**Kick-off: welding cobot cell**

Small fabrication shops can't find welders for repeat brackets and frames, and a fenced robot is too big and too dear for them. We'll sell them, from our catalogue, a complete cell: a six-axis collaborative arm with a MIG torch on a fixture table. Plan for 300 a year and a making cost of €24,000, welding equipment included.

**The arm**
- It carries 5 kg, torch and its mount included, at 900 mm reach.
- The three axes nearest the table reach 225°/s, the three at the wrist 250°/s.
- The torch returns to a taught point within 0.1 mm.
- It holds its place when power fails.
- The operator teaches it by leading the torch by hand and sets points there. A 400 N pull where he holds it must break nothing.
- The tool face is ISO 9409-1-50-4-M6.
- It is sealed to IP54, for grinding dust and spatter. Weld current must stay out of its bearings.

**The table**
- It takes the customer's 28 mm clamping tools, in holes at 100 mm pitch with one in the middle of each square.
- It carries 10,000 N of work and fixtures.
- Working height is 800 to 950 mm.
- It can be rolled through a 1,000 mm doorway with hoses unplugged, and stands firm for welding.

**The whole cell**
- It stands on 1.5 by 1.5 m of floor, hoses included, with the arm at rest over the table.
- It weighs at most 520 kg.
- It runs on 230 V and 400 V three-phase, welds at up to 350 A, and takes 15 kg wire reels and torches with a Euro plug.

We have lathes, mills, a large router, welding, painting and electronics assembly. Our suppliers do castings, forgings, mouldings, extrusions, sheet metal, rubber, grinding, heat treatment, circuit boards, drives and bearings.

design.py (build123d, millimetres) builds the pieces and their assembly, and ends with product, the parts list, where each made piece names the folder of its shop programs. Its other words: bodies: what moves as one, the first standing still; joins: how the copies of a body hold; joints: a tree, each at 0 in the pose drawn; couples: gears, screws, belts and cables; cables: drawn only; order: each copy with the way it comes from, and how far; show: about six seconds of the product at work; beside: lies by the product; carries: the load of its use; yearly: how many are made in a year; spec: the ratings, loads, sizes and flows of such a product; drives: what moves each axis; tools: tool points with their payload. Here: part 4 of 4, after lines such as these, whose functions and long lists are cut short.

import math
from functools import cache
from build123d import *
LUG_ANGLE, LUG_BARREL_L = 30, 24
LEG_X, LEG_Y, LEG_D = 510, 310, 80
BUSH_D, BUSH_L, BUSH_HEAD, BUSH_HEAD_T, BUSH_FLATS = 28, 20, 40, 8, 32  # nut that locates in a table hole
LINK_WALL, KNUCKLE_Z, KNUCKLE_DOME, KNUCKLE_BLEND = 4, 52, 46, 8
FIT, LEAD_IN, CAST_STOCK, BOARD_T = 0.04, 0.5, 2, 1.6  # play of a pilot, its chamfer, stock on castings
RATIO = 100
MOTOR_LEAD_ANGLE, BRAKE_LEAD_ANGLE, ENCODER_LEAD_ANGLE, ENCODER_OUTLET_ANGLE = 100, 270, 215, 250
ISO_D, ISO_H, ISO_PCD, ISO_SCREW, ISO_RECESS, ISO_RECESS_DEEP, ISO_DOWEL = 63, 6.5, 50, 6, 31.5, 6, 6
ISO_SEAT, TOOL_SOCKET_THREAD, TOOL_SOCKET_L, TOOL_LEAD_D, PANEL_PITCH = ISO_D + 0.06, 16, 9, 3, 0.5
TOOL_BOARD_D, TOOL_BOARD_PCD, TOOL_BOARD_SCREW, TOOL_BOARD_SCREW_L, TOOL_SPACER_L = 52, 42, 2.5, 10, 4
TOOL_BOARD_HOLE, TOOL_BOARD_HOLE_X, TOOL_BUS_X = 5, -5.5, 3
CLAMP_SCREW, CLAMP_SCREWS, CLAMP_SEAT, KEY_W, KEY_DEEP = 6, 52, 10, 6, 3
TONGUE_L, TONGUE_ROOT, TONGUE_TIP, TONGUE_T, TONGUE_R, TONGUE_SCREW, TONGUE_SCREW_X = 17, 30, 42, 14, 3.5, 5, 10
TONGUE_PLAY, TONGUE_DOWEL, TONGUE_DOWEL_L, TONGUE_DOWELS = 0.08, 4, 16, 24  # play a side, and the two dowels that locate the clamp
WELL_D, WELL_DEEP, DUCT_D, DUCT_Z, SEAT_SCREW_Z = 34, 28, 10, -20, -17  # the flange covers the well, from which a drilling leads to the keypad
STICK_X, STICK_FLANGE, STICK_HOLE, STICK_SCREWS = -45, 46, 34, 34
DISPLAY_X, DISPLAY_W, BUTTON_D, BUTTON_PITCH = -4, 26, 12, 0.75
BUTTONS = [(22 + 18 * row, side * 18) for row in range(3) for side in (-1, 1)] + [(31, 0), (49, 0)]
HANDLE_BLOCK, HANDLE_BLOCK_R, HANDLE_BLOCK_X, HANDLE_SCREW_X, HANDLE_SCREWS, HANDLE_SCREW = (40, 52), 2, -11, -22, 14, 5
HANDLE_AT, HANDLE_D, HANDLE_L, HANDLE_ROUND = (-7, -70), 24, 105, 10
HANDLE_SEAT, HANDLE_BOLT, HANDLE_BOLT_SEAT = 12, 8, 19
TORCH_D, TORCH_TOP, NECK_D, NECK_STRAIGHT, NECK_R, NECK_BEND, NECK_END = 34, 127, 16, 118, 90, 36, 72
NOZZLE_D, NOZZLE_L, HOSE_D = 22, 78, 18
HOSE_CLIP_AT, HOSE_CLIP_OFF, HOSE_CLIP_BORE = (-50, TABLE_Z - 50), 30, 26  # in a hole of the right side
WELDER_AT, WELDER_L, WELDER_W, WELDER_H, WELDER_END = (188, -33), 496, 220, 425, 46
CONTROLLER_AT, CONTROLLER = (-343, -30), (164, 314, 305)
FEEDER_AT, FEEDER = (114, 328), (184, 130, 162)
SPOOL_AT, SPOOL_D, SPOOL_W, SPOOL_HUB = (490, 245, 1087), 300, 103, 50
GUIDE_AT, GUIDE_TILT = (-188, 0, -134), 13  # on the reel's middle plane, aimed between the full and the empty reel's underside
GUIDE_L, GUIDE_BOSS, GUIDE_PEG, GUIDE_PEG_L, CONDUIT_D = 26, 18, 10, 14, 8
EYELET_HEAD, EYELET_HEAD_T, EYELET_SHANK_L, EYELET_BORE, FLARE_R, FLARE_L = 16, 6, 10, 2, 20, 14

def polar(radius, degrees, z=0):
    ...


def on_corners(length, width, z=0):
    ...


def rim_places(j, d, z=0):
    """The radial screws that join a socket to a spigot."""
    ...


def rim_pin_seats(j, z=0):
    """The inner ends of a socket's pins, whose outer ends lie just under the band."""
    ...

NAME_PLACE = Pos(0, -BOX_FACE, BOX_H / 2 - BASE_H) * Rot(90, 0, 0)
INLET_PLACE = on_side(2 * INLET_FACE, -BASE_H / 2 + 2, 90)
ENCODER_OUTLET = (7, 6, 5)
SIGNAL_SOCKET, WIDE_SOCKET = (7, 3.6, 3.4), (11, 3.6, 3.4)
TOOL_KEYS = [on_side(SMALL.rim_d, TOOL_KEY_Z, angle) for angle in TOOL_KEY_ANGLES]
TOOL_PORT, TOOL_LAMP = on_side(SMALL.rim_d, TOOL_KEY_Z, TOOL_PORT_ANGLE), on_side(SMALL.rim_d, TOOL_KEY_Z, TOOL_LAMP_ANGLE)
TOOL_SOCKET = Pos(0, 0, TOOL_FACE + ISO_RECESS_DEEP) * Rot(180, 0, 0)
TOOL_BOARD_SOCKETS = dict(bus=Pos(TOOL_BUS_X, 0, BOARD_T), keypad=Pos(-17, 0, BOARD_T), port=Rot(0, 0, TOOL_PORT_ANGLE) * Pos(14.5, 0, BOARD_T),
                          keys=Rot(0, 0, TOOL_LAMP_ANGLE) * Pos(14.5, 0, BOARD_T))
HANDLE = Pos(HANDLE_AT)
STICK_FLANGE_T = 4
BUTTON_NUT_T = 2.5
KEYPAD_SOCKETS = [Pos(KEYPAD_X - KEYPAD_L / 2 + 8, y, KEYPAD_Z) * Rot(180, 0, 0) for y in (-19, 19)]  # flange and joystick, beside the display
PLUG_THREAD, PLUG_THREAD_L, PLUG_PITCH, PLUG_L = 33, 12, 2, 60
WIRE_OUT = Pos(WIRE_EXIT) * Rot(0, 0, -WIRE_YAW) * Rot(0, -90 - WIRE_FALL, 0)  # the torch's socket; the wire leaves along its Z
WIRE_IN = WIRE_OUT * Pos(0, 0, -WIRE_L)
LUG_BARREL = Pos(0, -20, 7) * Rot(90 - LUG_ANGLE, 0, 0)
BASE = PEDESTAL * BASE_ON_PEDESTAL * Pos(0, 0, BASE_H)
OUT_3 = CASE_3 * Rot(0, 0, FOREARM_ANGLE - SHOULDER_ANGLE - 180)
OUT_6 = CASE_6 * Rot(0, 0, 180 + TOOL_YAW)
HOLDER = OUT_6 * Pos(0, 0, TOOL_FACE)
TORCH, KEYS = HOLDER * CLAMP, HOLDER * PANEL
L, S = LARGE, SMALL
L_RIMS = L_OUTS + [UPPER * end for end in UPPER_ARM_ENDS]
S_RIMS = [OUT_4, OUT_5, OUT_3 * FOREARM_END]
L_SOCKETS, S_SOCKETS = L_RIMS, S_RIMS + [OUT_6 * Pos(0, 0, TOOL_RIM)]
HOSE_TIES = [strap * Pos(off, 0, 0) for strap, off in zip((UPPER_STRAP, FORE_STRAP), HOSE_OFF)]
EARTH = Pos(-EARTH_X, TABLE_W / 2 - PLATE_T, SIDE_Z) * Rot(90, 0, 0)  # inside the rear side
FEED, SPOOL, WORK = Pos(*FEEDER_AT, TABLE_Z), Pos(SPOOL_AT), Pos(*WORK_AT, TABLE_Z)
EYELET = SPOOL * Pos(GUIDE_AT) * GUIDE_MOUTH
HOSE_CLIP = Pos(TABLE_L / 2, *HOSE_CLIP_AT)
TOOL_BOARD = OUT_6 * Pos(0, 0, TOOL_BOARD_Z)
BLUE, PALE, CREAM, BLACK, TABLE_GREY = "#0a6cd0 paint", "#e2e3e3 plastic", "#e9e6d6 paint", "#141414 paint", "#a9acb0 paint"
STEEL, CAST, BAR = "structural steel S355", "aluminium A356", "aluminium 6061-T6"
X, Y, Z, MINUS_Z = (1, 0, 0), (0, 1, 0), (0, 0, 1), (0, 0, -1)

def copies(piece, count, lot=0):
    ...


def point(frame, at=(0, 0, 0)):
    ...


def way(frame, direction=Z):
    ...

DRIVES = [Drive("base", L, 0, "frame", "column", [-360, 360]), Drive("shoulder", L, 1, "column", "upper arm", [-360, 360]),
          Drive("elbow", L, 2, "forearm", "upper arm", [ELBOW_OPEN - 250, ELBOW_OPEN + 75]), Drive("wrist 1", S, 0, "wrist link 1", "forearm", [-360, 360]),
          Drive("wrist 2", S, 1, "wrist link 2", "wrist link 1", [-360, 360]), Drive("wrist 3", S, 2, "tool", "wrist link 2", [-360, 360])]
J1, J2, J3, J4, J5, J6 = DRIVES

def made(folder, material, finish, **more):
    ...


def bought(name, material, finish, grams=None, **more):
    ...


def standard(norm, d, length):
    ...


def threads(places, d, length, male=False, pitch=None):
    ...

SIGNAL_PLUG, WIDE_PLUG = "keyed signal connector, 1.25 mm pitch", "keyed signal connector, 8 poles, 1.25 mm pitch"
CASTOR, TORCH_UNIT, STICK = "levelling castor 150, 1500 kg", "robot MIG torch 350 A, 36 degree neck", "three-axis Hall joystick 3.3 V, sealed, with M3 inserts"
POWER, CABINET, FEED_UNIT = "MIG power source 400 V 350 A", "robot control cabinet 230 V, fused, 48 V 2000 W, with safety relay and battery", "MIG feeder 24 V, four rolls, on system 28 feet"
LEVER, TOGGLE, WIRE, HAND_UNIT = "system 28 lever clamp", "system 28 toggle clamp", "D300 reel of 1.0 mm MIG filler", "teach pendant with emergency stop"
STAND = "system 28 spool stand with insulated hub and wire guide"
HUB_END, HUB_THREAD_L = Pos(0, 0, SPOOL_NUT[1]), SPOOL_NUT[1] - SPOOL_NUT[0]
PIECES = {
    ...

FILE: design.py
    "Tool board spacer": bought(f"solder-on spacer 5x{TOOL_SPACER_L} for M{TOOL_BOARD_SCREW}", "brass", "tin"),
    "Tool board screw": standard("ISO4762", TOOL_BOARD_SCREW, TOOL_BOARD_SCREW_L),
    "Tool bus socket": bought(f"keyed power and bus connector, upright, 2 power and 4 signal poles, {S.bus_amps} A", "PA6", "black plastic"),
    "Tool signal socket": bought(SIGNAL_PLUG, "PA6", "white plastic"),
    "Tool port socket": bought(WIDE_PLUG, "PA6", "white plastic"),
    "Holder": made("holder", BAR, "#e4e5e6 paint"),
    "Holder dowel": {"bought": f"ISO2338 {ISO_DOWEL}x12"},
    "Holder screw": standard("ISO4762", ISO_SCREW, 25),
    "Panel gasket": made("panel_gasket", "foam", "black rubber"),
    "Panel": made("panel", "aluminium 5052-H32", "#d5d6d8 paint"),
    "Panel screw": standard("ISO7380", 3, 8),
    "Joystick": bought(STICK, "PA6", "#2a2c2e plastic", 55, threads=threads(on_corners(STICK_SCREWS, STICK_SCREWS, STICK_FLANGE_T), 3, STICK_FLANGE_T)),
    "Joystick knob": bought(STICK, "PA6", "#3a3c3e plastic", 15),
    "Joystick screw": standard("ISO7380", 3, 6),
    "Display": bought("OLED display module 1.1 inch, 3.3 V, sealed", "PC", "#5f9a58 plastic", 8),
    "Teach button": bought("panel push button 12 mm, 24 V", "stainless steel", "stainless steel", 6, threads=threads([Pos()], BUTTON_D, 8, True, BUTTON_PITCH)),
    "Button nut": bought("panel nut M12x0.75", "brass", "nickel", threads=threads([Pos()], BUTTON_D, BUTTON_NUT_T, False, BUTTON_PITCH)),
    "Keypad board": made("keypad_board", "FR4", "green"),
    "Keypad socket": bought(SIGNAL_PLUG, "PA6", "white plastic"),
    "Clamp block": made("clamp_block", BAR, "#e4e5e6 paint"),
    "Dovetail screw": standard("ISO10642", TONGUE_SCREW, 25),
    "Dovetail dowel": {"bought": f"ISO2338 {TONGUE_DOWEL}x{TONGUE_DOWEL_L}"},
    "Clamp cap": made("clamp_cap", BAR, "#e4e5e6 paint"),
    "Clamp screw": standard("ISO4762", CLAMP_SCREW, 20),
    "Insulating sleeve": made("insulating_sleeve", "phenolic laminate", "black plastic"),
    "Handle block": made("handle_block", BAR, "#e4e5e6 paint"),
    "Handle screw": standard("ISO4762", HANDLE_SCREW, 20),
    "Pull handle": made("pull_handle", BAR, BLACK),
    "Handle bolt": standard("ISO4762", HANDLE_BOLT, 30),
    "Torch body": bought(TORCH_UNIT, "PA6", "#262626 plastic", 420),
    "Torch neck": bought(TORCH_UNIT, "stainless steel", "#55575a paint", 230),
    "Gas nozzle": bought(TORCH_UNIT, "copper", "chrome", 80),
    "Contact tip": bought(TORCH_UNIT, "copper", "copper", 25),
    "Torch plug": bought("Euro central plug of the torch's hose, 350 A", "brass", "black plastic", 220, threads=threads([Pos()], PLUG_THREAD, PLUG_THREAD_L, True, PLUG_PITCH)),
    # The straps are drawn as closed rings
    "Upper strap liner": bought("rubber-lined strap 86", "rubber EPDM", "black rubber"),
    "Upper strap": bought("rubber-lined strap 86", "stainless steel", "stainless steel", flexible=True),
    "Fore strap liner": bought("rubber-lined strap 60", "rubber EPDM", "black rubber"),
    "Fore strap": bought("rubber-lined strap 60", "stainless steel", "stainless steel", flexible=True),
    "Hose clip": bought("system 28 hose clip, open", "PA6", "black plastic"),
    "Welder case": bought(POWER, "steel", "#101010 paint", 42000),
    "Welder end": bought(POWER, "PA6", "#1b1b1d plastic", 2400),
    "Welder grille": bought(POWER, "steel", "#77787a paint", 200),
    "Welder rail": bought(POWER, "aluminium", "aluminium", 200),
    "Controller": bought(CABINET, "steel", "#232528 paint", 12000),
    "Controller socket": bought(CABINET, "steel", "nickel", 15),
    "Controller lamp": bought(CABINET, "PC", "#7fe0a0 plastic", 5),
    "Pendant": bought(HAND_UNIT, "ABS", "#141414 plastic", 1300),
    "Stop button": bought(HAND_UNIT, "PA6", "#c8202a plastic", 30),
    "Feeder": bought(FEED_UNIT, "steel", "#2b2e31 paint", 4300, threads=threads([WIRE_OUT], PLUG_THREAD, PLUG_THREAD_L + 2, False, PLUG_PITCH)),
    "Feeder lid": bought(FEED_UNIT, "steel", "#85878a paint", 500),
    "Feeder motor": bought(FEED_UNIT, "aluminium", "aluminium", 700),
    "Spool stand": bought(STAND, "steel", "#222426 paint", 3700),
    "Spool hub": bought(STAND, "PA6", "black plastic", threads=threads([HUB_END], SPOOL_HUB, HUB_THREAD_L, True, 3)),
    "Wire guide": bought(STAND, "PA6", "black plastic"),
    "Wire eyelet": bought(STAND, "alumina ceramic", "white plastic", 5),
    "Spool nut": bought("spool retaining nut", "PA6", "black plastic", threads=threads([HUB_END], SPOOL_HUB, HUB_THREAD_L, False, 3)),
    "Wire spool": bought(WIRE, "steel", "#3a2f28 plastic", 15000),
    "Spool reel": bought(WIRE, "ABS", "#3a2f28 plastic", 450),
    "Spool rim": bought(WIRE, "ABS", "#d6d2cc plastic", 100),
    "Rest button": bought("system 28 rest button", "steel", "steel"),
    "Stop bolt": bought("system 28 locating bolt, long", "steel", "blackened steel"),
    "Screw clamp": bought("system 28 screw clamp", "steel", "blackened steel"),
    "Lever clamp": bought(LEVER, "steel", "blackened steel"),
    "Lever guard": bought(LEVER, "PVC", "#c8282c plastic"),
    "Lever grip": bought(LEVER, "PVC", "#262626 plastic"),
    "Stop angle": bought("system 28 stop angle with pin", "steel", "#45474a paint"),
    "Toggle clamp": bought(TOGGLE, "steel", "zinc steel"),
    "Toggle grip": bought(TOGGLE, "PVC", "#c8202a plastic"),
    "Work plate": bought("steel bracket to be welded", "steel", "#66686a paint", prop=True),
    "Work tube": bought("steel tube 45 x 45 to be welded", "steel", "#1080d8 paint", prop=True),
}


# ---------------------------------------------------------------- Bodies and joins
def rim_pins(j, lot):
    return copies(f"{j.name} rim pin", len(j.rim_pin_angles), lot)


def rim_copies(j, lot):
    return copies(f"{j.name} rim screw", j.rim_screws, lot) + copies(f"{j.name} band", 1, lot) + copies(f"{j.name} rim O-ring", 1, lot) + rim_pins(j, lot)


def drive_sockets(d):
    return d.all("bus socket", 2) + d.several("motor socket", "signal socket", "encoder socket")


def output_washers(d):
    return d.all("output lock washer", d.j.out_screws) if d.j is L else []


def flange_of(d):
    return "Tool body-1" if d is J6 else d("output flange")


def socket_lot(d):
    """The number of the rim on a joint's output; the tool's comes after the forearm's."""
    return 3 if d is J6 else d.k


LINK_RIMS = [("Upper arm-1", L, 3), ("Upper arm-1", L, 4), ("Forearm-1", S, 2)]
ON_TOOL_BOARD = ["Tool bus socket-1", "Tool port socket-1", *copies("Tool signal socket", 2)]


BODIES = {
    "frame": [], "column": [],
    "upper arm": ["Upper arm-1", *rim_copies(L, 3), *rim_copies(L, 4), "Upper strap liner-1", "Upper strap-1"],
    "forearm": ["Forearm-1", *rim_copies(S, 2), "Fore strap liner-1", "Fore strap-1"],
    "wrist link 1": [], "wrist link 2": [],
    "tool": ["Small rim O-ring-4", *rim_pins(S, 3), *ON_TOOL_BOARD] + [copy for piece, count in {
        "Flange socket": 1, "Tool board": 1, "Tool board spacer": 3, "Tool board screw": 3, "Dovetail dowel": 2,
        "Panel gasket": 1, "Tool body": 1, "Tool plate": 1, "Tool plate screw": S.rim_screws, "Drag button": 2, "Tool port": 1, "Status lamp": 1, "Holder": 1, "Holder dowel": 1, "Holder screw": 4,
        "Panel": 1, "Panel screw": 4, "Joystick": 1, "Joystick knob": 1, "Joystick screw": 4, "Display": 1, "Teach button": len(BUTTONS), "Button nut": len(BUTTONS),
        "Keypad board": 1, "Keypad socket": 2, "Clamp block": 1, "Dovetail screw": 1, "Clamp cap": 1, "Clamp screw": 2, "Insulating sleeve": 1, "Handle block": 1, "Handle screw": 2, "Pull handle": 1,
        "Handle bolt": 1, "Torch body": 1, "Torch neck": 1, "Gas nozzle": 1, "Contact tip": 1}.items() for copy in copies(piece, count)],
}
SIDES = copies("Long side", 2) + copies("Short side", 2)
IN_HOLES = ["Rest button-1", "Screw clamp-1", "Lever clamp-1", "Stop angle-1", "Toggle clamp-1"]
# Every screw in the arm and the holder has thread locker, and the flange's buttons, lamp, port and socket have thread sealant.
# On the screws of the ABS caps the locker is a dry nylon patch.
JOINS = [
    # The table and its legs are MAG welded with fillets. The table is then stress relieved at 580 C, before its top is faced and bored.
    *[[plate, "Table top-1", "weld"] for plate in SIDES + ["Long rib-1"] + copies("Cross rib", 2)],
    *[[short, long, "weld"] for short in SIDES[2:] for long in SIDES[:2]],
    *[[f"Leg pad-{n + 1}", side, "weld"] for n in range(4) for side in (SIDES[n % 2], SIDES[3 - n // 2])],
    *[[f"Leg-{n}", f"{end}-{n}", "weld"] for n in range(1, 5) for end in ("Leg plate", "Leg foot")],
    *[[dowel, "Pedestal-1", "press"] for dowel in copies("Base dowel", 2)], ["Holder dowel-1", "Tool plate-1", "press"],
    *[[dowel, "Clamp block-1", "press"] for dowel in copies("Dovetail dowel", 2)], ["Hose clip-1", "Short side-1", "press"],
    ["Wire guide-1", "Spool stand-1", "press"], ["Wire eyelet-1", "Wire guide-1", "press"],
    *[[pin, link, "press"] for link, j, lot in LINK_RIMS for pin in rim_pins(j, lot)],
    *[[part, "Tool board-1", "solder"] for part in ON_TOOL_BOARD + copies("Tool board spacer", 3)],
    *[[part, "Keypad board-1", "solder"] for part in copies("Teach button", len(BUTTONS)) + copies("Keypad socket", 2) + ["Display-1"]],
    # The slit sleeve only springs onto the torch, and the clamp closes it
    ["Insulating sleeve-1", "Torch body-1", "press"], ["Clamp cap-1", "Insulating sleeve-1", "clamp"],
    ["Upper strap liner-1", "Upper arm-1", "clamp"], ["Fore strap liner-1", "Forearm-1", "clamp"],
    # All of these but the work stand in the table's holes on their pins; the spool turns on its hub
    *[[part, "Table top-1", "rests"] for part in IN_HOLES + ["Feeder-1", "Spool stand-1", "Work plate-1"]],
    ["Stop bolt-1", "Pedestal-1", "rests"], ["Work tube-1", "Work plate-1", "rests"], ["Spool reel-1", "Spool hub-1", "rests"],
]
for d in DRIVES:
    j = d.j
    BODIES[d.case_link] += d.several("housing", "cap", "gasket", "output seal", "circular spline", "roller outer ring", "O-ring", "bearing plate", "retainer", "motor case", "stator",
                                     "gear dowel", "front outer ring", "rear outer ring", "tube outer ring", "wave spring", "brake", "encoder head", "drive board")
    BODIES[d.case_link] += d.all("cap screw", 4) + d.all("gear screw", j.gear_screws) + d.all("tie screw", 2) + d.all("retainer screw", 3) + d.all("brake screw", 3)
    BODIES[d.case_link] += d.all("board post", 3) + d.all("board screw", 3) + drive_sockets(d)
    BODIES[d.out_link] += d.several("roller inner ring", "flexspline", "centre tube", "tube inner ring", "output encoder ring", "ring screw", "output dowel")
    BODIES[d.out_link] += d.all("output screw", j.out_screws) + output_washers(d) + d.all("cable bush", 2)
    BODIES[d.out_link] += [d("output flange"), *rim_copies(j, d.k)] if d is not J6 else []
    BODIES[d.rotor] = d.several("rotor shaft", "rotor", "wave generator", "front inner ring", "bearing spacer", "circlip", "rear inner ring", "tube seal", "brake disc",
                                "brake hub", "set screw", "motor encoder ring") + d.all("hub screw", j.hub_screws)
    # The stator is not pressed: it drops into its case at 150 C, which shrinks onto it
    # The rear bearing's outer ring slides in its seat, under the wave spring.
    JOINS += [[d(a), d(b), how] for a, b, how in (
        ("stator", "motor case", "press"), ("rotor", "rotor shaft", "glue"), ("front inner ring", "rotor shaft", "press"), ("rear inner ring", "rotor shaft", "press"),
        ("front outer ring", "bearing plate", "press"), ("output seal", "housing", "press"), ("tube seal", "rotor shaft", "press"), ("gear dowel", "housing", "press"),
        ("centre tube", "roller inner ring", "press"), ("motor encoder ring", "brake hub", "glue"), ("tube outer ring", "encoder head", "press"))]
    JOINS += [[pin, flange_of(d), "press"] for pin in [d("output dowel"), *rim_pins(j, socket_lot(d))]]
    JOINS += [[socket, d("drive board"), "solder"] for socket in drive_sockets(d)]
    JOINS += [[bush, seat, "press"] for bush, seat in zip(d.all("cable bush", 2), d.several("roller inner ring", "centre tube"))]

JOINTS, COUPLES = [], []
for d in DRIVES:
    on, moves = (d.out_link, d.case_link) if d in (J1, J2) else (d.case_link, d.out_link)
    turn = -1 if d in (J1, J2) else 1  # in these two the housing turns and the output stands
    JOINTS += [{"name": d.name, "type": "hinge", "on": on, "moves": moves, "at": point(d.case, (0, 0, d.j.face + d.j.out_w / 2)), "axis": way(d.case), "range": d.span},
               {"name": d.rotor, "type": "hinge", "on": d.case_link, "moves": d.rotor, "at": point(d.case, (0, 0, d.j.front_z)), "axis": way(d.case)}]
    COUPLES.append({"follows": d.rotor, "drive": d.name, "ratio": -RATIO * turn, "between": d.several("wave generator", "flexspline"), "unit": True})


# ---------------------------------------------------------------- Order of assembly
def put(names, frame=Pos(), direction=Z, travel=60):
    return {"put": [names] if isinstance(names, str) else list(names), "from": way(frame, direction), "travel": travel}


def first(*names):
    return {"put": list(names)}


def group(name, *steps):
    return {"group": name, "steps": list(steps)}


def radial(names, frame, places):
    return [put(name, frame * at, Z, 25) for name, at in zip(names, places)]


def join_link(link, j, lot, direction):
    """O-ring, link and screws of one rim; the link comes onto a spigot along Z, and into a socket against it."""
    rim = (L_RIMS if j is L else S_RIMS)[lot]
    return [put(f"{j.name} rim O-ring-{lot + 1}", rim, direction, 20), put(link, rim, direction),
            *radial(copies(f"{j.name} rim screw", j.rim_screws, lot), rim, rim_places(j, j.band_seat))]


def pin_steps(j, lot):
    return radial(rim_pins(j, lot), (L_SOCKETS if j is L else S_SOCKETS)[lot], rim_pin_seats(j))


def joint_steps(d):
    """A joint is built on the bench from its groups, and the cartridge goes into its housing. Its encoders are then zeroed against the flange's pins,
    and the board keeps that zero, so that a spare joint needs no new mastering. Behind the motor everything comes off again by screws."""
    j, name = d.j, d.name
    back, front = (lambda names, travel=120: put(names, d.case, Z, travel)), (lambda names, travel=140: put(names, d.case, MINUS_Z, travel))
    fittings = radial(copies("Drag button", 2) + ["Tool port-1", "Status lamp-1"], OUT_6, TOOL_KEYS + [TOOL_PORT, TOOL_LAMP]) if d is J6 else []
    washers = [front(output_washers(d))] if j is L else []
    return [
        group(f"{name} stator", first(d("motor case")), front(d("stator"))),
        group(f"{name} bearing", first(d("bearing plate")), front(d.several("front outer ring", "front inner ring"), 30), front(d("retainer"), 30), front(d.all("retainer screw", 3), 30)),
        group(f"{name} gear", first(*d.several("circular spline", "roller outer ring", "roller inner ring", "flexspline")), back(d("centre tube")), back(d("O-ring")),
              front(d.all("cable bush", 2)[0])),
        group(f"{name} hub", first(d("brake hub")), back(d("motor encoder ring"), 20)),
        group(f"{name} head", first(d("encoder head")), back(d.several("tube outer ring", "tube inner ring"), 20)),
        group(f"{name} board", first(d("drive board")), back(d.all("bus socket", 2), 20), front(drive_sockets(d)[2:], 20)),
        group(f"{name} cartridge", first(d("rotor shaft")), front(d("tube seal")), back(f"@{name} bearing"), back(d("bearing spacer")), back(d("circlip")), back(d("rotor")),
              back(d.several("rear outer ring", "rear inner ring")), back(d("wave spring")), back(f"@{name} stator"), front(d("wave generator")),
              front(d.all("hub screw", j.hub_screws)), front(f"@{name} gear"), back(d.all("tie screw", 2)), back(d.several("brake", "brake disc")), back(f"@{name} hub"),
              put(d("set screw"), d.case, X, 50), back(f"@{name} head"), back(d.all("brake screw", 3)), back(d("output encoder ring")), put(d("ring screw"), d.out, X, 50),
              back(d.all("cable bush", 2)[1]), back(d.all("board post", 3)), back(f"@{name} board"), back(d.all("board screw", 3))),
        group(f"{name} flange", first(flange_of(d)), back(d("output dowel"), 20), *pin_steps(j, socket_lot(d)), *fittings),
        group(f"{name} joint", first(d("housing")), front(d("gear dowel"), 80), front(f"@{name} cartridge", 160), front(d.all("gear screw", j.gear_screws)), front(d("output seal")),
              front(f"@{name} flange"), *washers, front(d.all("output screw", j.out_screws))),
    ]


def cap_steps(d):
    return [put(d("gasket"), d.case, Z, 70), put(d("cap"), d.case, Z, 70), put(d.all("cap screw", 4), d.case, Z, 70)]


def unit(piece_counts, lot=0):
    return [copy for piece, count in piece_counts.items() for copy in copies(piece, count, lot)]


ORDER = [
    group("table", first("Table top-1"), put("Long side-1", direction=(0, -1, 0)), put("Long side-2", direction=Y), put("Short side-1", direction=X),
          put("Short side-2", direction=(-1, 0, 0)), put("Long rib-1", direction=MINUS_Z, travel=200), put(copies("Cross rib", 2), direction=MINUS_Z, travel=200),
          put(copies("Leg pad", 4), direction=MINUS_Z)),
    *[group(f"leg {n}", first(f"Leg-{n}"), put(f"Leg plate-{n}"), put(f"Leg foot-{n}", direction=MINUS_Z)) for n in range(1, 5)],
    first("@table"),
    *[put(f"@leg {n}", direction=MINUS_Z) for n in range(1, 5)],
    put(copies("Leg screw", 16), direction=MINUS_Z),
    *[put(unit({"Castor body": 1, "Castor wheel": 1, "Castor adjuster": 1, "Castor foot": 1}, n), direction=MINUS_Z, travel=30) for n in range(4)],
    put("Earth lug-1", EARTH), put("Earth lock washer-1", EARTH), put("Earth screw-1", EARTH),
    group("pedestal", first("Pedestal-1"), put(copies("Base dowel", 2))), put("@pedestal"),
    {"put": copies("Table nut", 4), "path": [[0, 0, -BUSH_L - 2], [0, 30, 0], [0, 0, -160]]},
    put(copies("Pedestal screw", 4), travel=100), put("Base-1"), put(copies("Base screw", 4), travel=90),
    put("Base connector-1", BASE * INLET_PLACE), put("Service gasket-1", BASE * NAME_PLACE),
    put("Service plate-1", BASE * NAME_PLACE), put(copies("Service plate screw", 4), BASE * NAME_PLACE),
    group("upper arm", first("Upper arm-1"), *pin_steps(L, 3), *pin_steps(L, 4)), group("forearm", first("Forearm-1"), *pin_steps(S, 2)),
    group("tool board", first("Tool board-1"), put(ON_TOOL_BOARD, OUT_6, Z, 20), put(copies("Tool board spacer", 3), OUT_6, MINUS_Z, 20)),
    group("tool plate", first("Tool plate-1"), put("Holder dowel-1", HOLDER, MINUS_Z), put("Flange socket-1", OUT_6, MINUS_Z, 30), put("@tool board", OUT_6, Z, 20),
          put(copies("Tool board screw", 3), OUT_6, Z, 20)),
    *[step for d in DRIVES for step in joint_steps(d)],
    *join_link("@base joint", L, 0, Z), *join_link("@shoulder joint", L, 1, Z), *join_link("@upper arm", L, 3, Z),
    *join_link("@elbow joint", L, 4, MINUS_Z), *join_link("@forearm", L, 2, MINUS_Z),
    *join_link("@wrist 1 joint", S, 2, MINUS_Z), *join_link("@wrist 2 joint", S, 0, MINUS_Z), *join_link("@wrist 3 joint", S, 1, MINUS_Z),
    put("Small rim O-ring-4", OUT_6, MINUS_Z, 20), put("@tool plate", OUT_6, MINUS_Z), *radial(copies("Tool plate screw", S.rim_screws), OUT_6, rim_places(S, S.rim_d)),
    *[step for d in DRIVES for step in cap_steps(d)],
    # A band is not opened: it is slipped over its link before the next is joined, and is drawn over the screws now
    {"put": copies("Large band", len(L_RIMS)) + copies("Small band", len(S_RIMS)), "in_place": "opened"},
    put("Holder-1", HOLDER, MINUS_Z), put(copies("Holder screw", 4), HOLDER, MINUS_Z),
    group("keypad", first("Keypad board-1"), put("Display-1", KEYS), put(copies("Keypad socket", 2), KEYS, MINUS_Z)),
    group("panel", first("Panel-1"), put(["Joystick-1", "Joystick knob-1"], KEYS), put(copies("Joystick screw", 4), KEYS, MINUS_Z), put(copies("Teach button", len(BUTTONS)), KEYS),
          put(copies("Button nut", len(BUTTONS)), KEYS, MINUS_Z), put("@keypad", KEYS, MINUS_Z)),
    group("clamp", first("Clamp block-1"), put(copies("Dovetail dowel", 2), TORCH, travel=30)),
    put("@clamp", TORCH, MINUS_Z), put("Dovetail screw-1", TORCH, travel=30),
    put("Panel gasket-1", KEYS, travel=15), put("@panel", KEYS, travel=30), put(copies("Panel screw", 4), KEYS, travel=15),
    put("Handle block-1", TORCH, (0, -1, 0)), put(copies("Handle screw", 2), TORCH, (0, -1, 0), 70), put("Pull handle-1", TORCH, travel=30), put("Handle bolt-1", TORCH, MINUS_Z),
    group("torch", first("Torch body-1", "Torch neck-1", "Gas nozzle-1", "Contact tip-1"), put("Insulating sleeve-1", TORCH, travel=170)),
    put("@torch", TORCH, X), put("Clamp cap-1", TORCH, X), put(copies("Clamp screw", 2), TORCH, X),
    {"put": ["Upper strap liner-1", "Upper strap-1"], "in_place": "opened"}, {"put": ["Fore strap liner-1", "Fore strap-1"], "in_place": "opened"},
    put("Hose clip-1", direction=X, travel=30),
    put(["Feeder-1", "Feeder lid-1", "Feeder motor-1"]), put("Torch plug-1", FEED * WIRE_OUT, travel=20), put(["Spool stand-1", "Spool hub-1", "Wire guide-1", "Wire eyelet-1"], travel=30),
    put(["Spool reel-1", "Wire spool-1", *copies("Spool rim", 2)], direction=(0, -1, 0), travel=118), put("Spool nut-1", direction=(0, -1, 0), travel=15),
    put("Stop bolt-1", travel=95), put("Rest button-1", travel=30), put("Screw clamp-1", travel=30), put(["Lever clamp-1", "Lever guard-1", "Lever grip-1"], travel=30),
    put("Stop angle-1", travel=30), put(["Toggle clamp-1", "Toggle grip-1"], travel=30), put("Work plate-1", direction=X), put("Work tube-1", direction=X),
    put(unit({"Welder case": 1, "Welder end": 2, "Welder grille": 2, "Welder rail": 2}), direction=(0, -1, 0), travel=100),
    put(unit({"Controller": 1, "Controller socket": 4, "Controller lamp": 1}), direction=(0, -1, 0), travel=100),
    put(["Pendant-1", "Stop button-1"], direction=(0, -1, 0), travel=100),
]


# ---------------------------------------------------------------- Cables
def via(body, frame, at, direction):
    return [body, point(frame, at), way(frame, direction)]


def backward(points):
    return [[body, at, [-v for v in direction]] for body, at, direction in points[::-1]]


def from_board_through_tube(d, lean=0):
    """From the inner bus socket down the centre tube; it twists in the tube's straight length."""
    j = d.j
    return [via(d.case_link, d.case, (j.bus_lean - j.bend, 0, j.bus_z), X), via(d.case_link, d.case, (j.bus_lean, 0, j.bus_z - j.bend), MINUS_Z),
            via(d.out_link, d.out, (lean, 0, j.socket_l + 1), MINUS_Z)]


def from_board_through_stub(d):
    """From the outer bus socket down beside the motor and out through the stub."""
    j, x = d.j, d.j.board_flat - 1
    low = max(j.stub_z, j.ledge + j.ledge_t + j.bus_d / 2 + 0.2)
    return [via(d.case_link, d.case, at, direction) for at, direction in (
        ((x, 0, j.bus_z), X), ((x + j.bend, 0, j.bus_z - j.bend), MINUS_Z), ((x + j.bend, 0, low + j.bend), MINUS_Z), ((x + 2 * j.bend, 0, low), X))]


def lead(d, points, finish="dark grey rubber"):
    return {"d": d, "finish": finish, "through": points}


def joint_leads(d):
    """The encoders' lead leaves the side of their head, and has a bend of slack under its socket."""
    j = d.j
    round_head = lambda angle, z, direction: via(d.case_link, d.case * Rot(0, 0, angle), (j.lead_r, 0, z), direction)
    under = lambda socket: j.board_z - socket[2] - 0.6
    rise = lambda size, angle, start, socket, finish: lead(size, [round_head(angle, z, Z) for z in (start, under(socket))], finish)
    outlet = ENCODER_OUTLET_ANGLE - math.degrees(ENCODER_OUTLET[1] / 2 / j.lead_r)
    return [rise(j.lead_d, MOTOR_LEAD_ANGLE, j.stator_end, j.motor_socket, "orange rubber"), rise(1.6, BRAKE_LEAD_ANGLE, j.case_end + 7, SIGNAL_SOCKET, "red rubber"),
            lead(2, [round_head(outlet, j.brake_end + ENCODER_OUTLET[2] / 2, (0, -1, 0)), round_head(ENCODER_LEAD_ANGLE, under(WIDE_SOCKET), Z)], "grey rubber")]


def on_tool_socket(name, side, across=0):
    """A lead's end in the face toward -X (-1) or +X (1), in the socket's own frame, of a signal socket on the tool board."""
    return via("tool", TOOL_BOARD * TOOL_BOARD_SOCKETS[name], (side * SIGNAL_SOCKET[1] / 2, across, SIGNAL_SOCKET[2] / 2), (-side, 0, 0))


def on_frame(*points):
    return [["frame", list(at), list(direction)] for at, direction in points]


def behind_the_leg(high, low, back):
    """Down behind the right rear leg and clear of its castor. High and low are the cable's places along X, counted like back from the leg's axis."""
    return [((LEG_X + high, LEG_Y + back, 560), MINUS_Z), ((LEG_X + low, LEG_Y + back, 220), MINUS_Z)]


def floor_coil(turns=4):
    """The pendant's spare cable lies coiled in front of the cabinet, and its last turn leans against it. A smaller loop rises from there to the socket."""
    points = []
    for k in range(4 * turns):
        angle, leans = -90 * k, k > 4 * turns - 5
        at = Vector(COIL_AT) + polar(COIL_R - 1.2 * k, angle, COIL_D / 2 + 2 * k + 14 * leans * (k % 4))
        points.append((point(Pos(at)), point(Pos(polar(1, angle - 90)))))
    return points


HOSE, TIE_D, COIL_AT, COIL_R, COIL_D = "#222324 rubber", 3, (-335, -268), 76, 8
CONTROL_BACK, FEEDER_BACK = CONTROLLER_AT[1] + CONTROLLER[1] / 2, FEEDER_AT[1] + FEEDER[1] / 2
WELDER_LEFT, WELDER_RIGHT = (WELDER_AT[0] + side * (WELDER_L / 2 + WELDER_END + 8) for side in (-1, 1))
INLET_END = point(BASE * INLET_PLACE, (0, 0, 46))
WIRE_R, TO_EYELET = SPOOL_D / 2 - 10.5, EYELET.position - SPOOL.position
WIRE_DROP = math.degrees(math.atan(TO_EYELET.Z / TO_EYELET.X) - math.asin(WIRE_R / TO_EYELET.length))  # of the wire's tangent from the full reel
# Supply: the controller takes 230 V 10 A through its own fuse, has its case earthed, and gives three floating 48 V rails with one return:
#   Drive: 40 A, through two contactors with a precharge resistor. A 54 V chopper on the arm's side of them takes the braking energy. The path planner shares
#     the 40 A: two large axes and a wrist at their ratings, or all six at two thirds of their power; standing under load takes little of it.
#   Safe: 2 A fuse, through the safety relay. It alone feeds the brakes and the gate drivers, and no motor can feed back into it.
#   Aux: 2 A fuse, backed by the cabinet's battery. It feeds logic, encoders and tool, so the turns are counted on through a stop or a power cut.
#     Both processors of a joint store the count; the brake holds the joint while all is off, and at the start the absolute encoder must agree with it.
# Stop: the pendant's two-channel button stops arc and wire and ramps the drives down; after 0.3 s the relay opens Drive and Safe, and the brakes fall in.
#   To free the arm, a key on the pendant feeds Safe from the battery with the contactors open, and lets off one brake while its button is held.
# Bus: the three rails, their return and a CAN FD pair run from the controller to the base connector, and on from drive board to drive board.
#   Up to the elbow Drive and return are 4 mm2 in the 7 mm cable, on 45 A plugs. The wrist takes the elbow board's third power pole, behind a slow 15 A fuse,
#   by 1.5 mm2 in the 5 mm cable, on plugs for 15 A and 30 A peak (its three motors: 12.6 A, 28.5 A peak). The other cores are 0.25 mm2.
#   No core or screen touches the arm, so weld current can't stray into them. Each cable is threaded through its joint's tube before its contacts are latched
#   into the plugs. Inside the arm they are loose cores in a braid, with slack for a turn each way; each is drawn as one taut round cable
# Each drive board makes 12 V 0.3 A for the gate drivers from Safe, and 3.3 V 0.3 A from Aux. A second processor watches speed and current with its own
#   encoder channel; it can switch off the 12 V, and opens one of the two switches that lie in series with the brake.
# Each motor (48 V; large 16 A, 23 A peak; small 4.2 A, 9.5 A peak): the three-phase bridge on its drive board, by the orange lead.
# Each brake (48 V; large 0.2 A, small 0.13 A): two low-side switches on its drive board, by the red lead.
# Each pair of encoders (3.3 V 0.07 A): one serial channel to each processor, by the grey lead.
# Tool: the bus ends on the tool board in the flange, with its terminator. Behind a 1 A fuse that board makes 24 V 0.5 A, reads the two drag buttons, lights the lamp
#   and has the port's four lines, each an input or a 0.1 A output. The flange's socket takes 24 V, behind a 0.3 A fuse, and CAN to the keypad board by 0.14 mm2.
#   That makes 3.3 V for display and joystick, and reads the teach buttons.
# Welding: the power source takes 400 V three-phase, with earth and a fuse at the wall, and gives 350 A at 31 V. A sleeved bundle takes the current (50 mm2),
#   the gas and 24 V 4 A to the feeder; wire, gas and current reach the torch through its hose. The current returns through the work, the bare table top
#   and the earth lug, whose seat is masked from paint, by a 50 mm2 lead. The live wire lies on a plastic reel and hub, and runs to the feeder in a conduit.
CABLES = [
    lead(L.bus_d, [via("frame", BASE * INLET_PLACE, (0, 0, -8), MINUS_Z), via("frame", BASE, (0, 24, INLET_PLACE.position.Z), (0, -1, 0)), via("frame", BASE, (0, 0, INLET_PLACE.position.Z + 24), Z),
                   *backward(from_board_through_tube(J1))]),
    lead(L.bus_d, from_board_through_stub(J1) + backward(from_board_through_tube(J2))),
    lead(L.bus_d, from_board_through_stub(J2) + backward(from_board_through_stub(J3))),
    lead(S.bus_d, from_board_through_tube(J3) + [via("forearm", OUT_3, (0, 0, -12), MINUS_Z), via("forearm", OUT_3, (KNUCKLE_Z - 12, 0, -KNUCKLE_Z), X)] + backward(from_board_through_stub(J4))),
    lead(S.bus_d, from_board_through_tube(J4, -S.bus_lean) + backward(from_board_through_stub(J5))),
    lead(S.bus_d, from_board_through_tube(J5, -S.bus_lean) + backward(from_board_through_stub(J6))),
    lead(S.bus_d, from_board_through_tube(J6, TOOL_BUS_X / 2) + [via("tool", TOOL_BOARD * TOOL_BOARD_SOCKETS["bus"], (0, 0, S.bus_socket[2] + 0.6), MINUS_Z)]),
    lead(2, [via("tool", OUT_6 * TOOL_SOCKET, (TOOL_BOARD_HOLE_X + 1, 0, -TOOL_SOCKET_L), MINUS_Z), via("tool", TOOL_BOARD, (TOOL_BOARD_HOLE_X + 1, 0, -3), Z),
             via("tool", TOOL_BOARD, (TOOL_BOARD_HOLE_X - 5.3, 0, BOARD_T + SIGNAL_SOCKET[2] / 2), (-1, 0, 0)), on_tool_socket("keypad", 1)], "grey rubber"),
    *[lead(size, [via("tool", OUT_6 * at, (0, 0, -deep), MINUS_Z), on_tool_socket(name, 1, across)], "grey rubber")
      for size, at, deep, name, across in zip((1.2, 1.2, 1.2, 2), [*TOOL_KEYS, TOOL_LAMP, TOOL_PORT], (12, 12, 10, 14), ("keys", "keys", "keys", "port"), (-2.4, 2.4, 0, 0))],
    lead(TOOL_LEAD_D, [via("tool", HOLDER, (14, 0, DUCT_Z), X), via("tool", HOLDER, (31, 0, DUCT_Z - 2.5), X), via("tool", KEYS, (-64, 0, -23.5), X),
                       via("tool", KEYS, (-38, -13, -21), (1, -0.6, 0.2)), via("tool", KEYS * KEYPAD_SOCKETS[0], (-SIGNAL_SOCKET[1] / 2, 0, 2), X)], "grey rubber"),
    lead(2, [via("tool", KEYS, (STICK_X + 8, 14.3, -15), (1, 0.5, 0)), via("tool", KEYS * KEYPAD_SOCKETS[1], (-SIGNAL_SOCKET[1] / 2, 0, 2), X)], "grey rubber"),
    *[cable for d in DRIVES for cable in joint_leads(d)],
    # The filler wire leaves the underside of its spool for the guide's eyelet, 16 degrees at most off the reel's plane, and goes on in a conduit
    lead(1, [via("frame", SPOOL * Rot(0, -WIRE_DROP, 0), (0, 0, -WIRE_R), (-1, 0, 0)), via("frame", EYELET * Rot(0, GUIDE_TILT - WIRE_DROP, 0), (0, 0, 0), MINUS_Z),
             via("frame", EYELET, (0, 0, -EYELET_SHANK_L), MINUS_Z)], "copper"),
    lead(CONDUIT_D, [*[via("frame", EYELET, (0, 0, -deep), MINUS_Z) for deep in (EYELET_SHANK_L, GUIDE_L)], via("frame", FEED * WIRE_IN, (0, 0, 0), Z)], HOSE),
    # The torch's hose leaves the feeder in line with the wire, and goes round behind the table in bends of 200 or more, so that it lifts off whole
    lead(HOSE_D, [via("frame", FEED * WIRE_OUT, (0, 0, PLUG_L), Z),
                  *on_frame(((-20, 606, 838), (0, 1, -0.5)), ((200, 800, 690), (1, 0, -0.25)), ((490, 630, 615), (0.8, -1, -0.2)), ((640, 195, 590), (0.1, -1, 0.08))),
                  via("frame", HOSE_CLIP, (HOSE_CLIP_OFF, 0, 0), (-0.14, -0.14, 1)), *on_frame(((590, -80, 982), (-0.28, -0.22, 1))),
                  via("upper arm", HOSE_TIES[0], (0, 0, 0), Z), via("upper arm", Pos(), (301, -150, 1495), (-1, 0.3, 0.78)),
                  via("forearm", Pos(), (180, -130, 1545), (-1, 0.08, 0.15)), via("forearm", HOSE_TIES[1], (0, 0, 0), Z),
                  via("wrist link 1", Pos(), (-203, -135, 1475), (-1, -0.14, -0.3)), via("wrist link 2", Pos(), (-320, -168, 1444), (-1, -0.55, -0.28)),
                  via("tool", Pos(), (-455, -277, 1390), (-1, -0.9, -0.65)), via("tool", TORCH, (0, 0, TORCH_TOP), MINUS_Z)], HOSE),
    # Two ties round the hose
    *[lead(TIE_D, [via(body, at, polar((HOSE_D + TIE_D) / 2, angle), polar(1, angle + 90)) for angle in range(-180, 181, 90)], "white plastic")
      for body, at in zip(("upper arm", "forearm"), HOSE_TIES)],
    # The arm's cable and the feeder's bundle go over the table's rear edge, and with the earth lead down behind the rear leg
    lead(12, on_frame((INLET_END, Y), ((310, 170, 877), (-0.1, 1, 0)), ((310, 395, 877), Y), ((345, 460, 790), (0.6, 0, -1)), *behind_the_leg(12, 12, 82),
                      ((380, 380, 7), (-1, -0.2, 0)), ((-100, 260, 7), (-1, -0.15, 0)), ((-330, CONTROL_BACK, 70), (0, -1, 0))), HOSE),
    lead(20, on_frame(((170, FEEDER_BACK, 975), Y), ((190, 490, 850), (0.4, 0.1, -1)), ((380, 490, 690), (1, -0.2, -0.4)), *behind_the_leg(40, 92, 82), ((602, 250, 60), (0, -1, -0.1)),
                      ((570, 0, 70), (0, -1, 0.1)), ((WELDER_RIGHT, -88, 95), (-1, 0, 0))), HOSE),
    lead(14, on_frame((point(EARTH * LUG_BARREL, (0, 0, LUG_BARREL_L)), way(EARTH * LUG_BARREL)), ((130, 335, 655), (1, 0.1, -0.1)), ((400, 366, 640), (1, 0, -0.1)), *behind_the_leg(-4, 92, 56), ((602, 250, 90), (0, -1, 0)),
                      ((555, 110, 80), (-0.2, -1, 0)), ((WELDER_RIGHT, 22, 95), (-1, 0, 0))), HOSE),
    # Mains and gas to the power source; arc control and mains at the cabinet's back; the stop line and the coiled cable of the pendant.
    # Both mains cords and the gas hose go on to the wall and the bottle; they end on the floor
    lead(18, on_frame(((-94, -33, 423), (-1, 0, 0)), ((-174, -33, 405), (-1, 0, -0.5)), ((-217, -33, 345), MINUS_Z), ((-195, 0, 245), (0.3, 0.5, -1)), ((-175, 160, 9), Y), ((-175, 380, 9), Y)), HOSE),
    lead(8, on_frame(((-94, 0, 410), (-1, 0, 0)), ((-178, 0, 365), MINUS_Z), ((-180, 5, 240), MINUS_Z), ((-150, 160, 4), Y), ((-150, 380, 4), Y)), HOSE),
    lead(10, on_frame(((-290, CONTROL_BACK, 255), Y), ((-250, 166, 238), (1, 0, -0.6)), ((-190, 80, 170), (1, -1, -1)), ((WELDER_LEFT, 22, 95), X)), HOSE),
    lead(9, on_frame(((-290, CONTROL_BACK, 200), Y), ((-235, 170, 190), (1, 0.3, -0.4)), ((-205, 260, 5), Y), ((-205, 380, 5), Y)), HOSE),
    lead(5, on_frame(((-177, -85, 185), (0, -1, -0.3)), ((-140, -125, 130), (0.4, 0, -1)), ((-128, -110, 55), (0, 0.5, -1)), ((WELDER_LEFT, -33, 40), X)), "grey rubber"),
    lead(COIL_D, on_frame(((-222, -85, 70), (0, -1, -0.3)), *floor_coil(), ((-290, -256, 76), (0, -1, 0)), ((-346, -306, 80), (-1, 0, 0.2)),
                          ((-401, -262, 122), (-0.1, 1, 0.9)), ((-401, -191, 151), Y)), "#3b3e42 rubber"),
]


def move(seconds, *angles, **words):
    return {"move": {d.name: angle for d, angle in zip(DRIVES, angles)}, "seconds": seconds, **words}


SHOW = [
    move(0.4, 2.8, -0.8, -1.4, -2.2, 0.4, -2.8), move(0.5, -2.6, 2.3, -7.6, -8.4, -6.3, 52.3),  # back off, and turn to face the seam
    move(0.4, -7.7, 4.8, -7.8, -6.7, -6.8, 57.4),  # strike at the tube's corner
    move(0.8, -8.2, 2.4, -4.5, -6.4, -7.1, 63, steady=True), move(0.8, -8.7, 0.5, -2, -6.8, -7.5, 70.6, steady=True),  # weld along its foot
    move(0.4, -4.4, -2, -8.7, -15.5, -7.3, 66.2),  # lift
    move(1.1, 20, -15, -100, -60, 30, 0),  # stand clear of the work
    move(1.3, 60, -44, 64, 100, -20, 0),  # fold, and offer the nozzle for cleaning
    move(1.1, 5, -8, -12, -18, 0, -5), move(0.4, 2.8, -0.8, -1.4, -2.2, 0.4, -2.8), move(0.3, 0, 0, 0, 0, 0, 0),  # return
]

product = {
    "name": "Welding cobot cell",
    "yearly": 300,
    "pieces": PIECES,
    "bodies": BODIES,
    "joins": JOINS,
    "joints": JOINTS,
    "couples": COUPLES,
    "drives": [{"joint": d.name, "by": d.several("stator", "rotor"), "rated": d.j.rated, "peak": d.j.peak, "speed": d.j.speed, "brake": True} for d in DRIVES],
    "tools": [{"on": "Tool plate-1", "at": point(HOLDER), "payload_kg": 5}],
    "cables": CABLES,
    "order": ORDER,
    "show": SHOW,
    "beside": unit({"Welder case": 1, "Controller": 1, "Pendant": 1, "Stop button": 1}),
    "carries": [{"on": ["Table top-1"], "newtons": 10000}],
    # The 48 V and IP54 are the arm's alone; cabinet and power source are vented and on mains
    "spec": {"grams": 487000, "volts": 48, "ip": 54, "mates": [["Tool plate-1", "PCD 50"]],
             "loads": [{"on": "Pull handle-1", "newtons": 400, "way": way(TORCH, X), "at": point(TORCH * HANDLE, (0, 0, HANDLE_L / 2))}]},
}
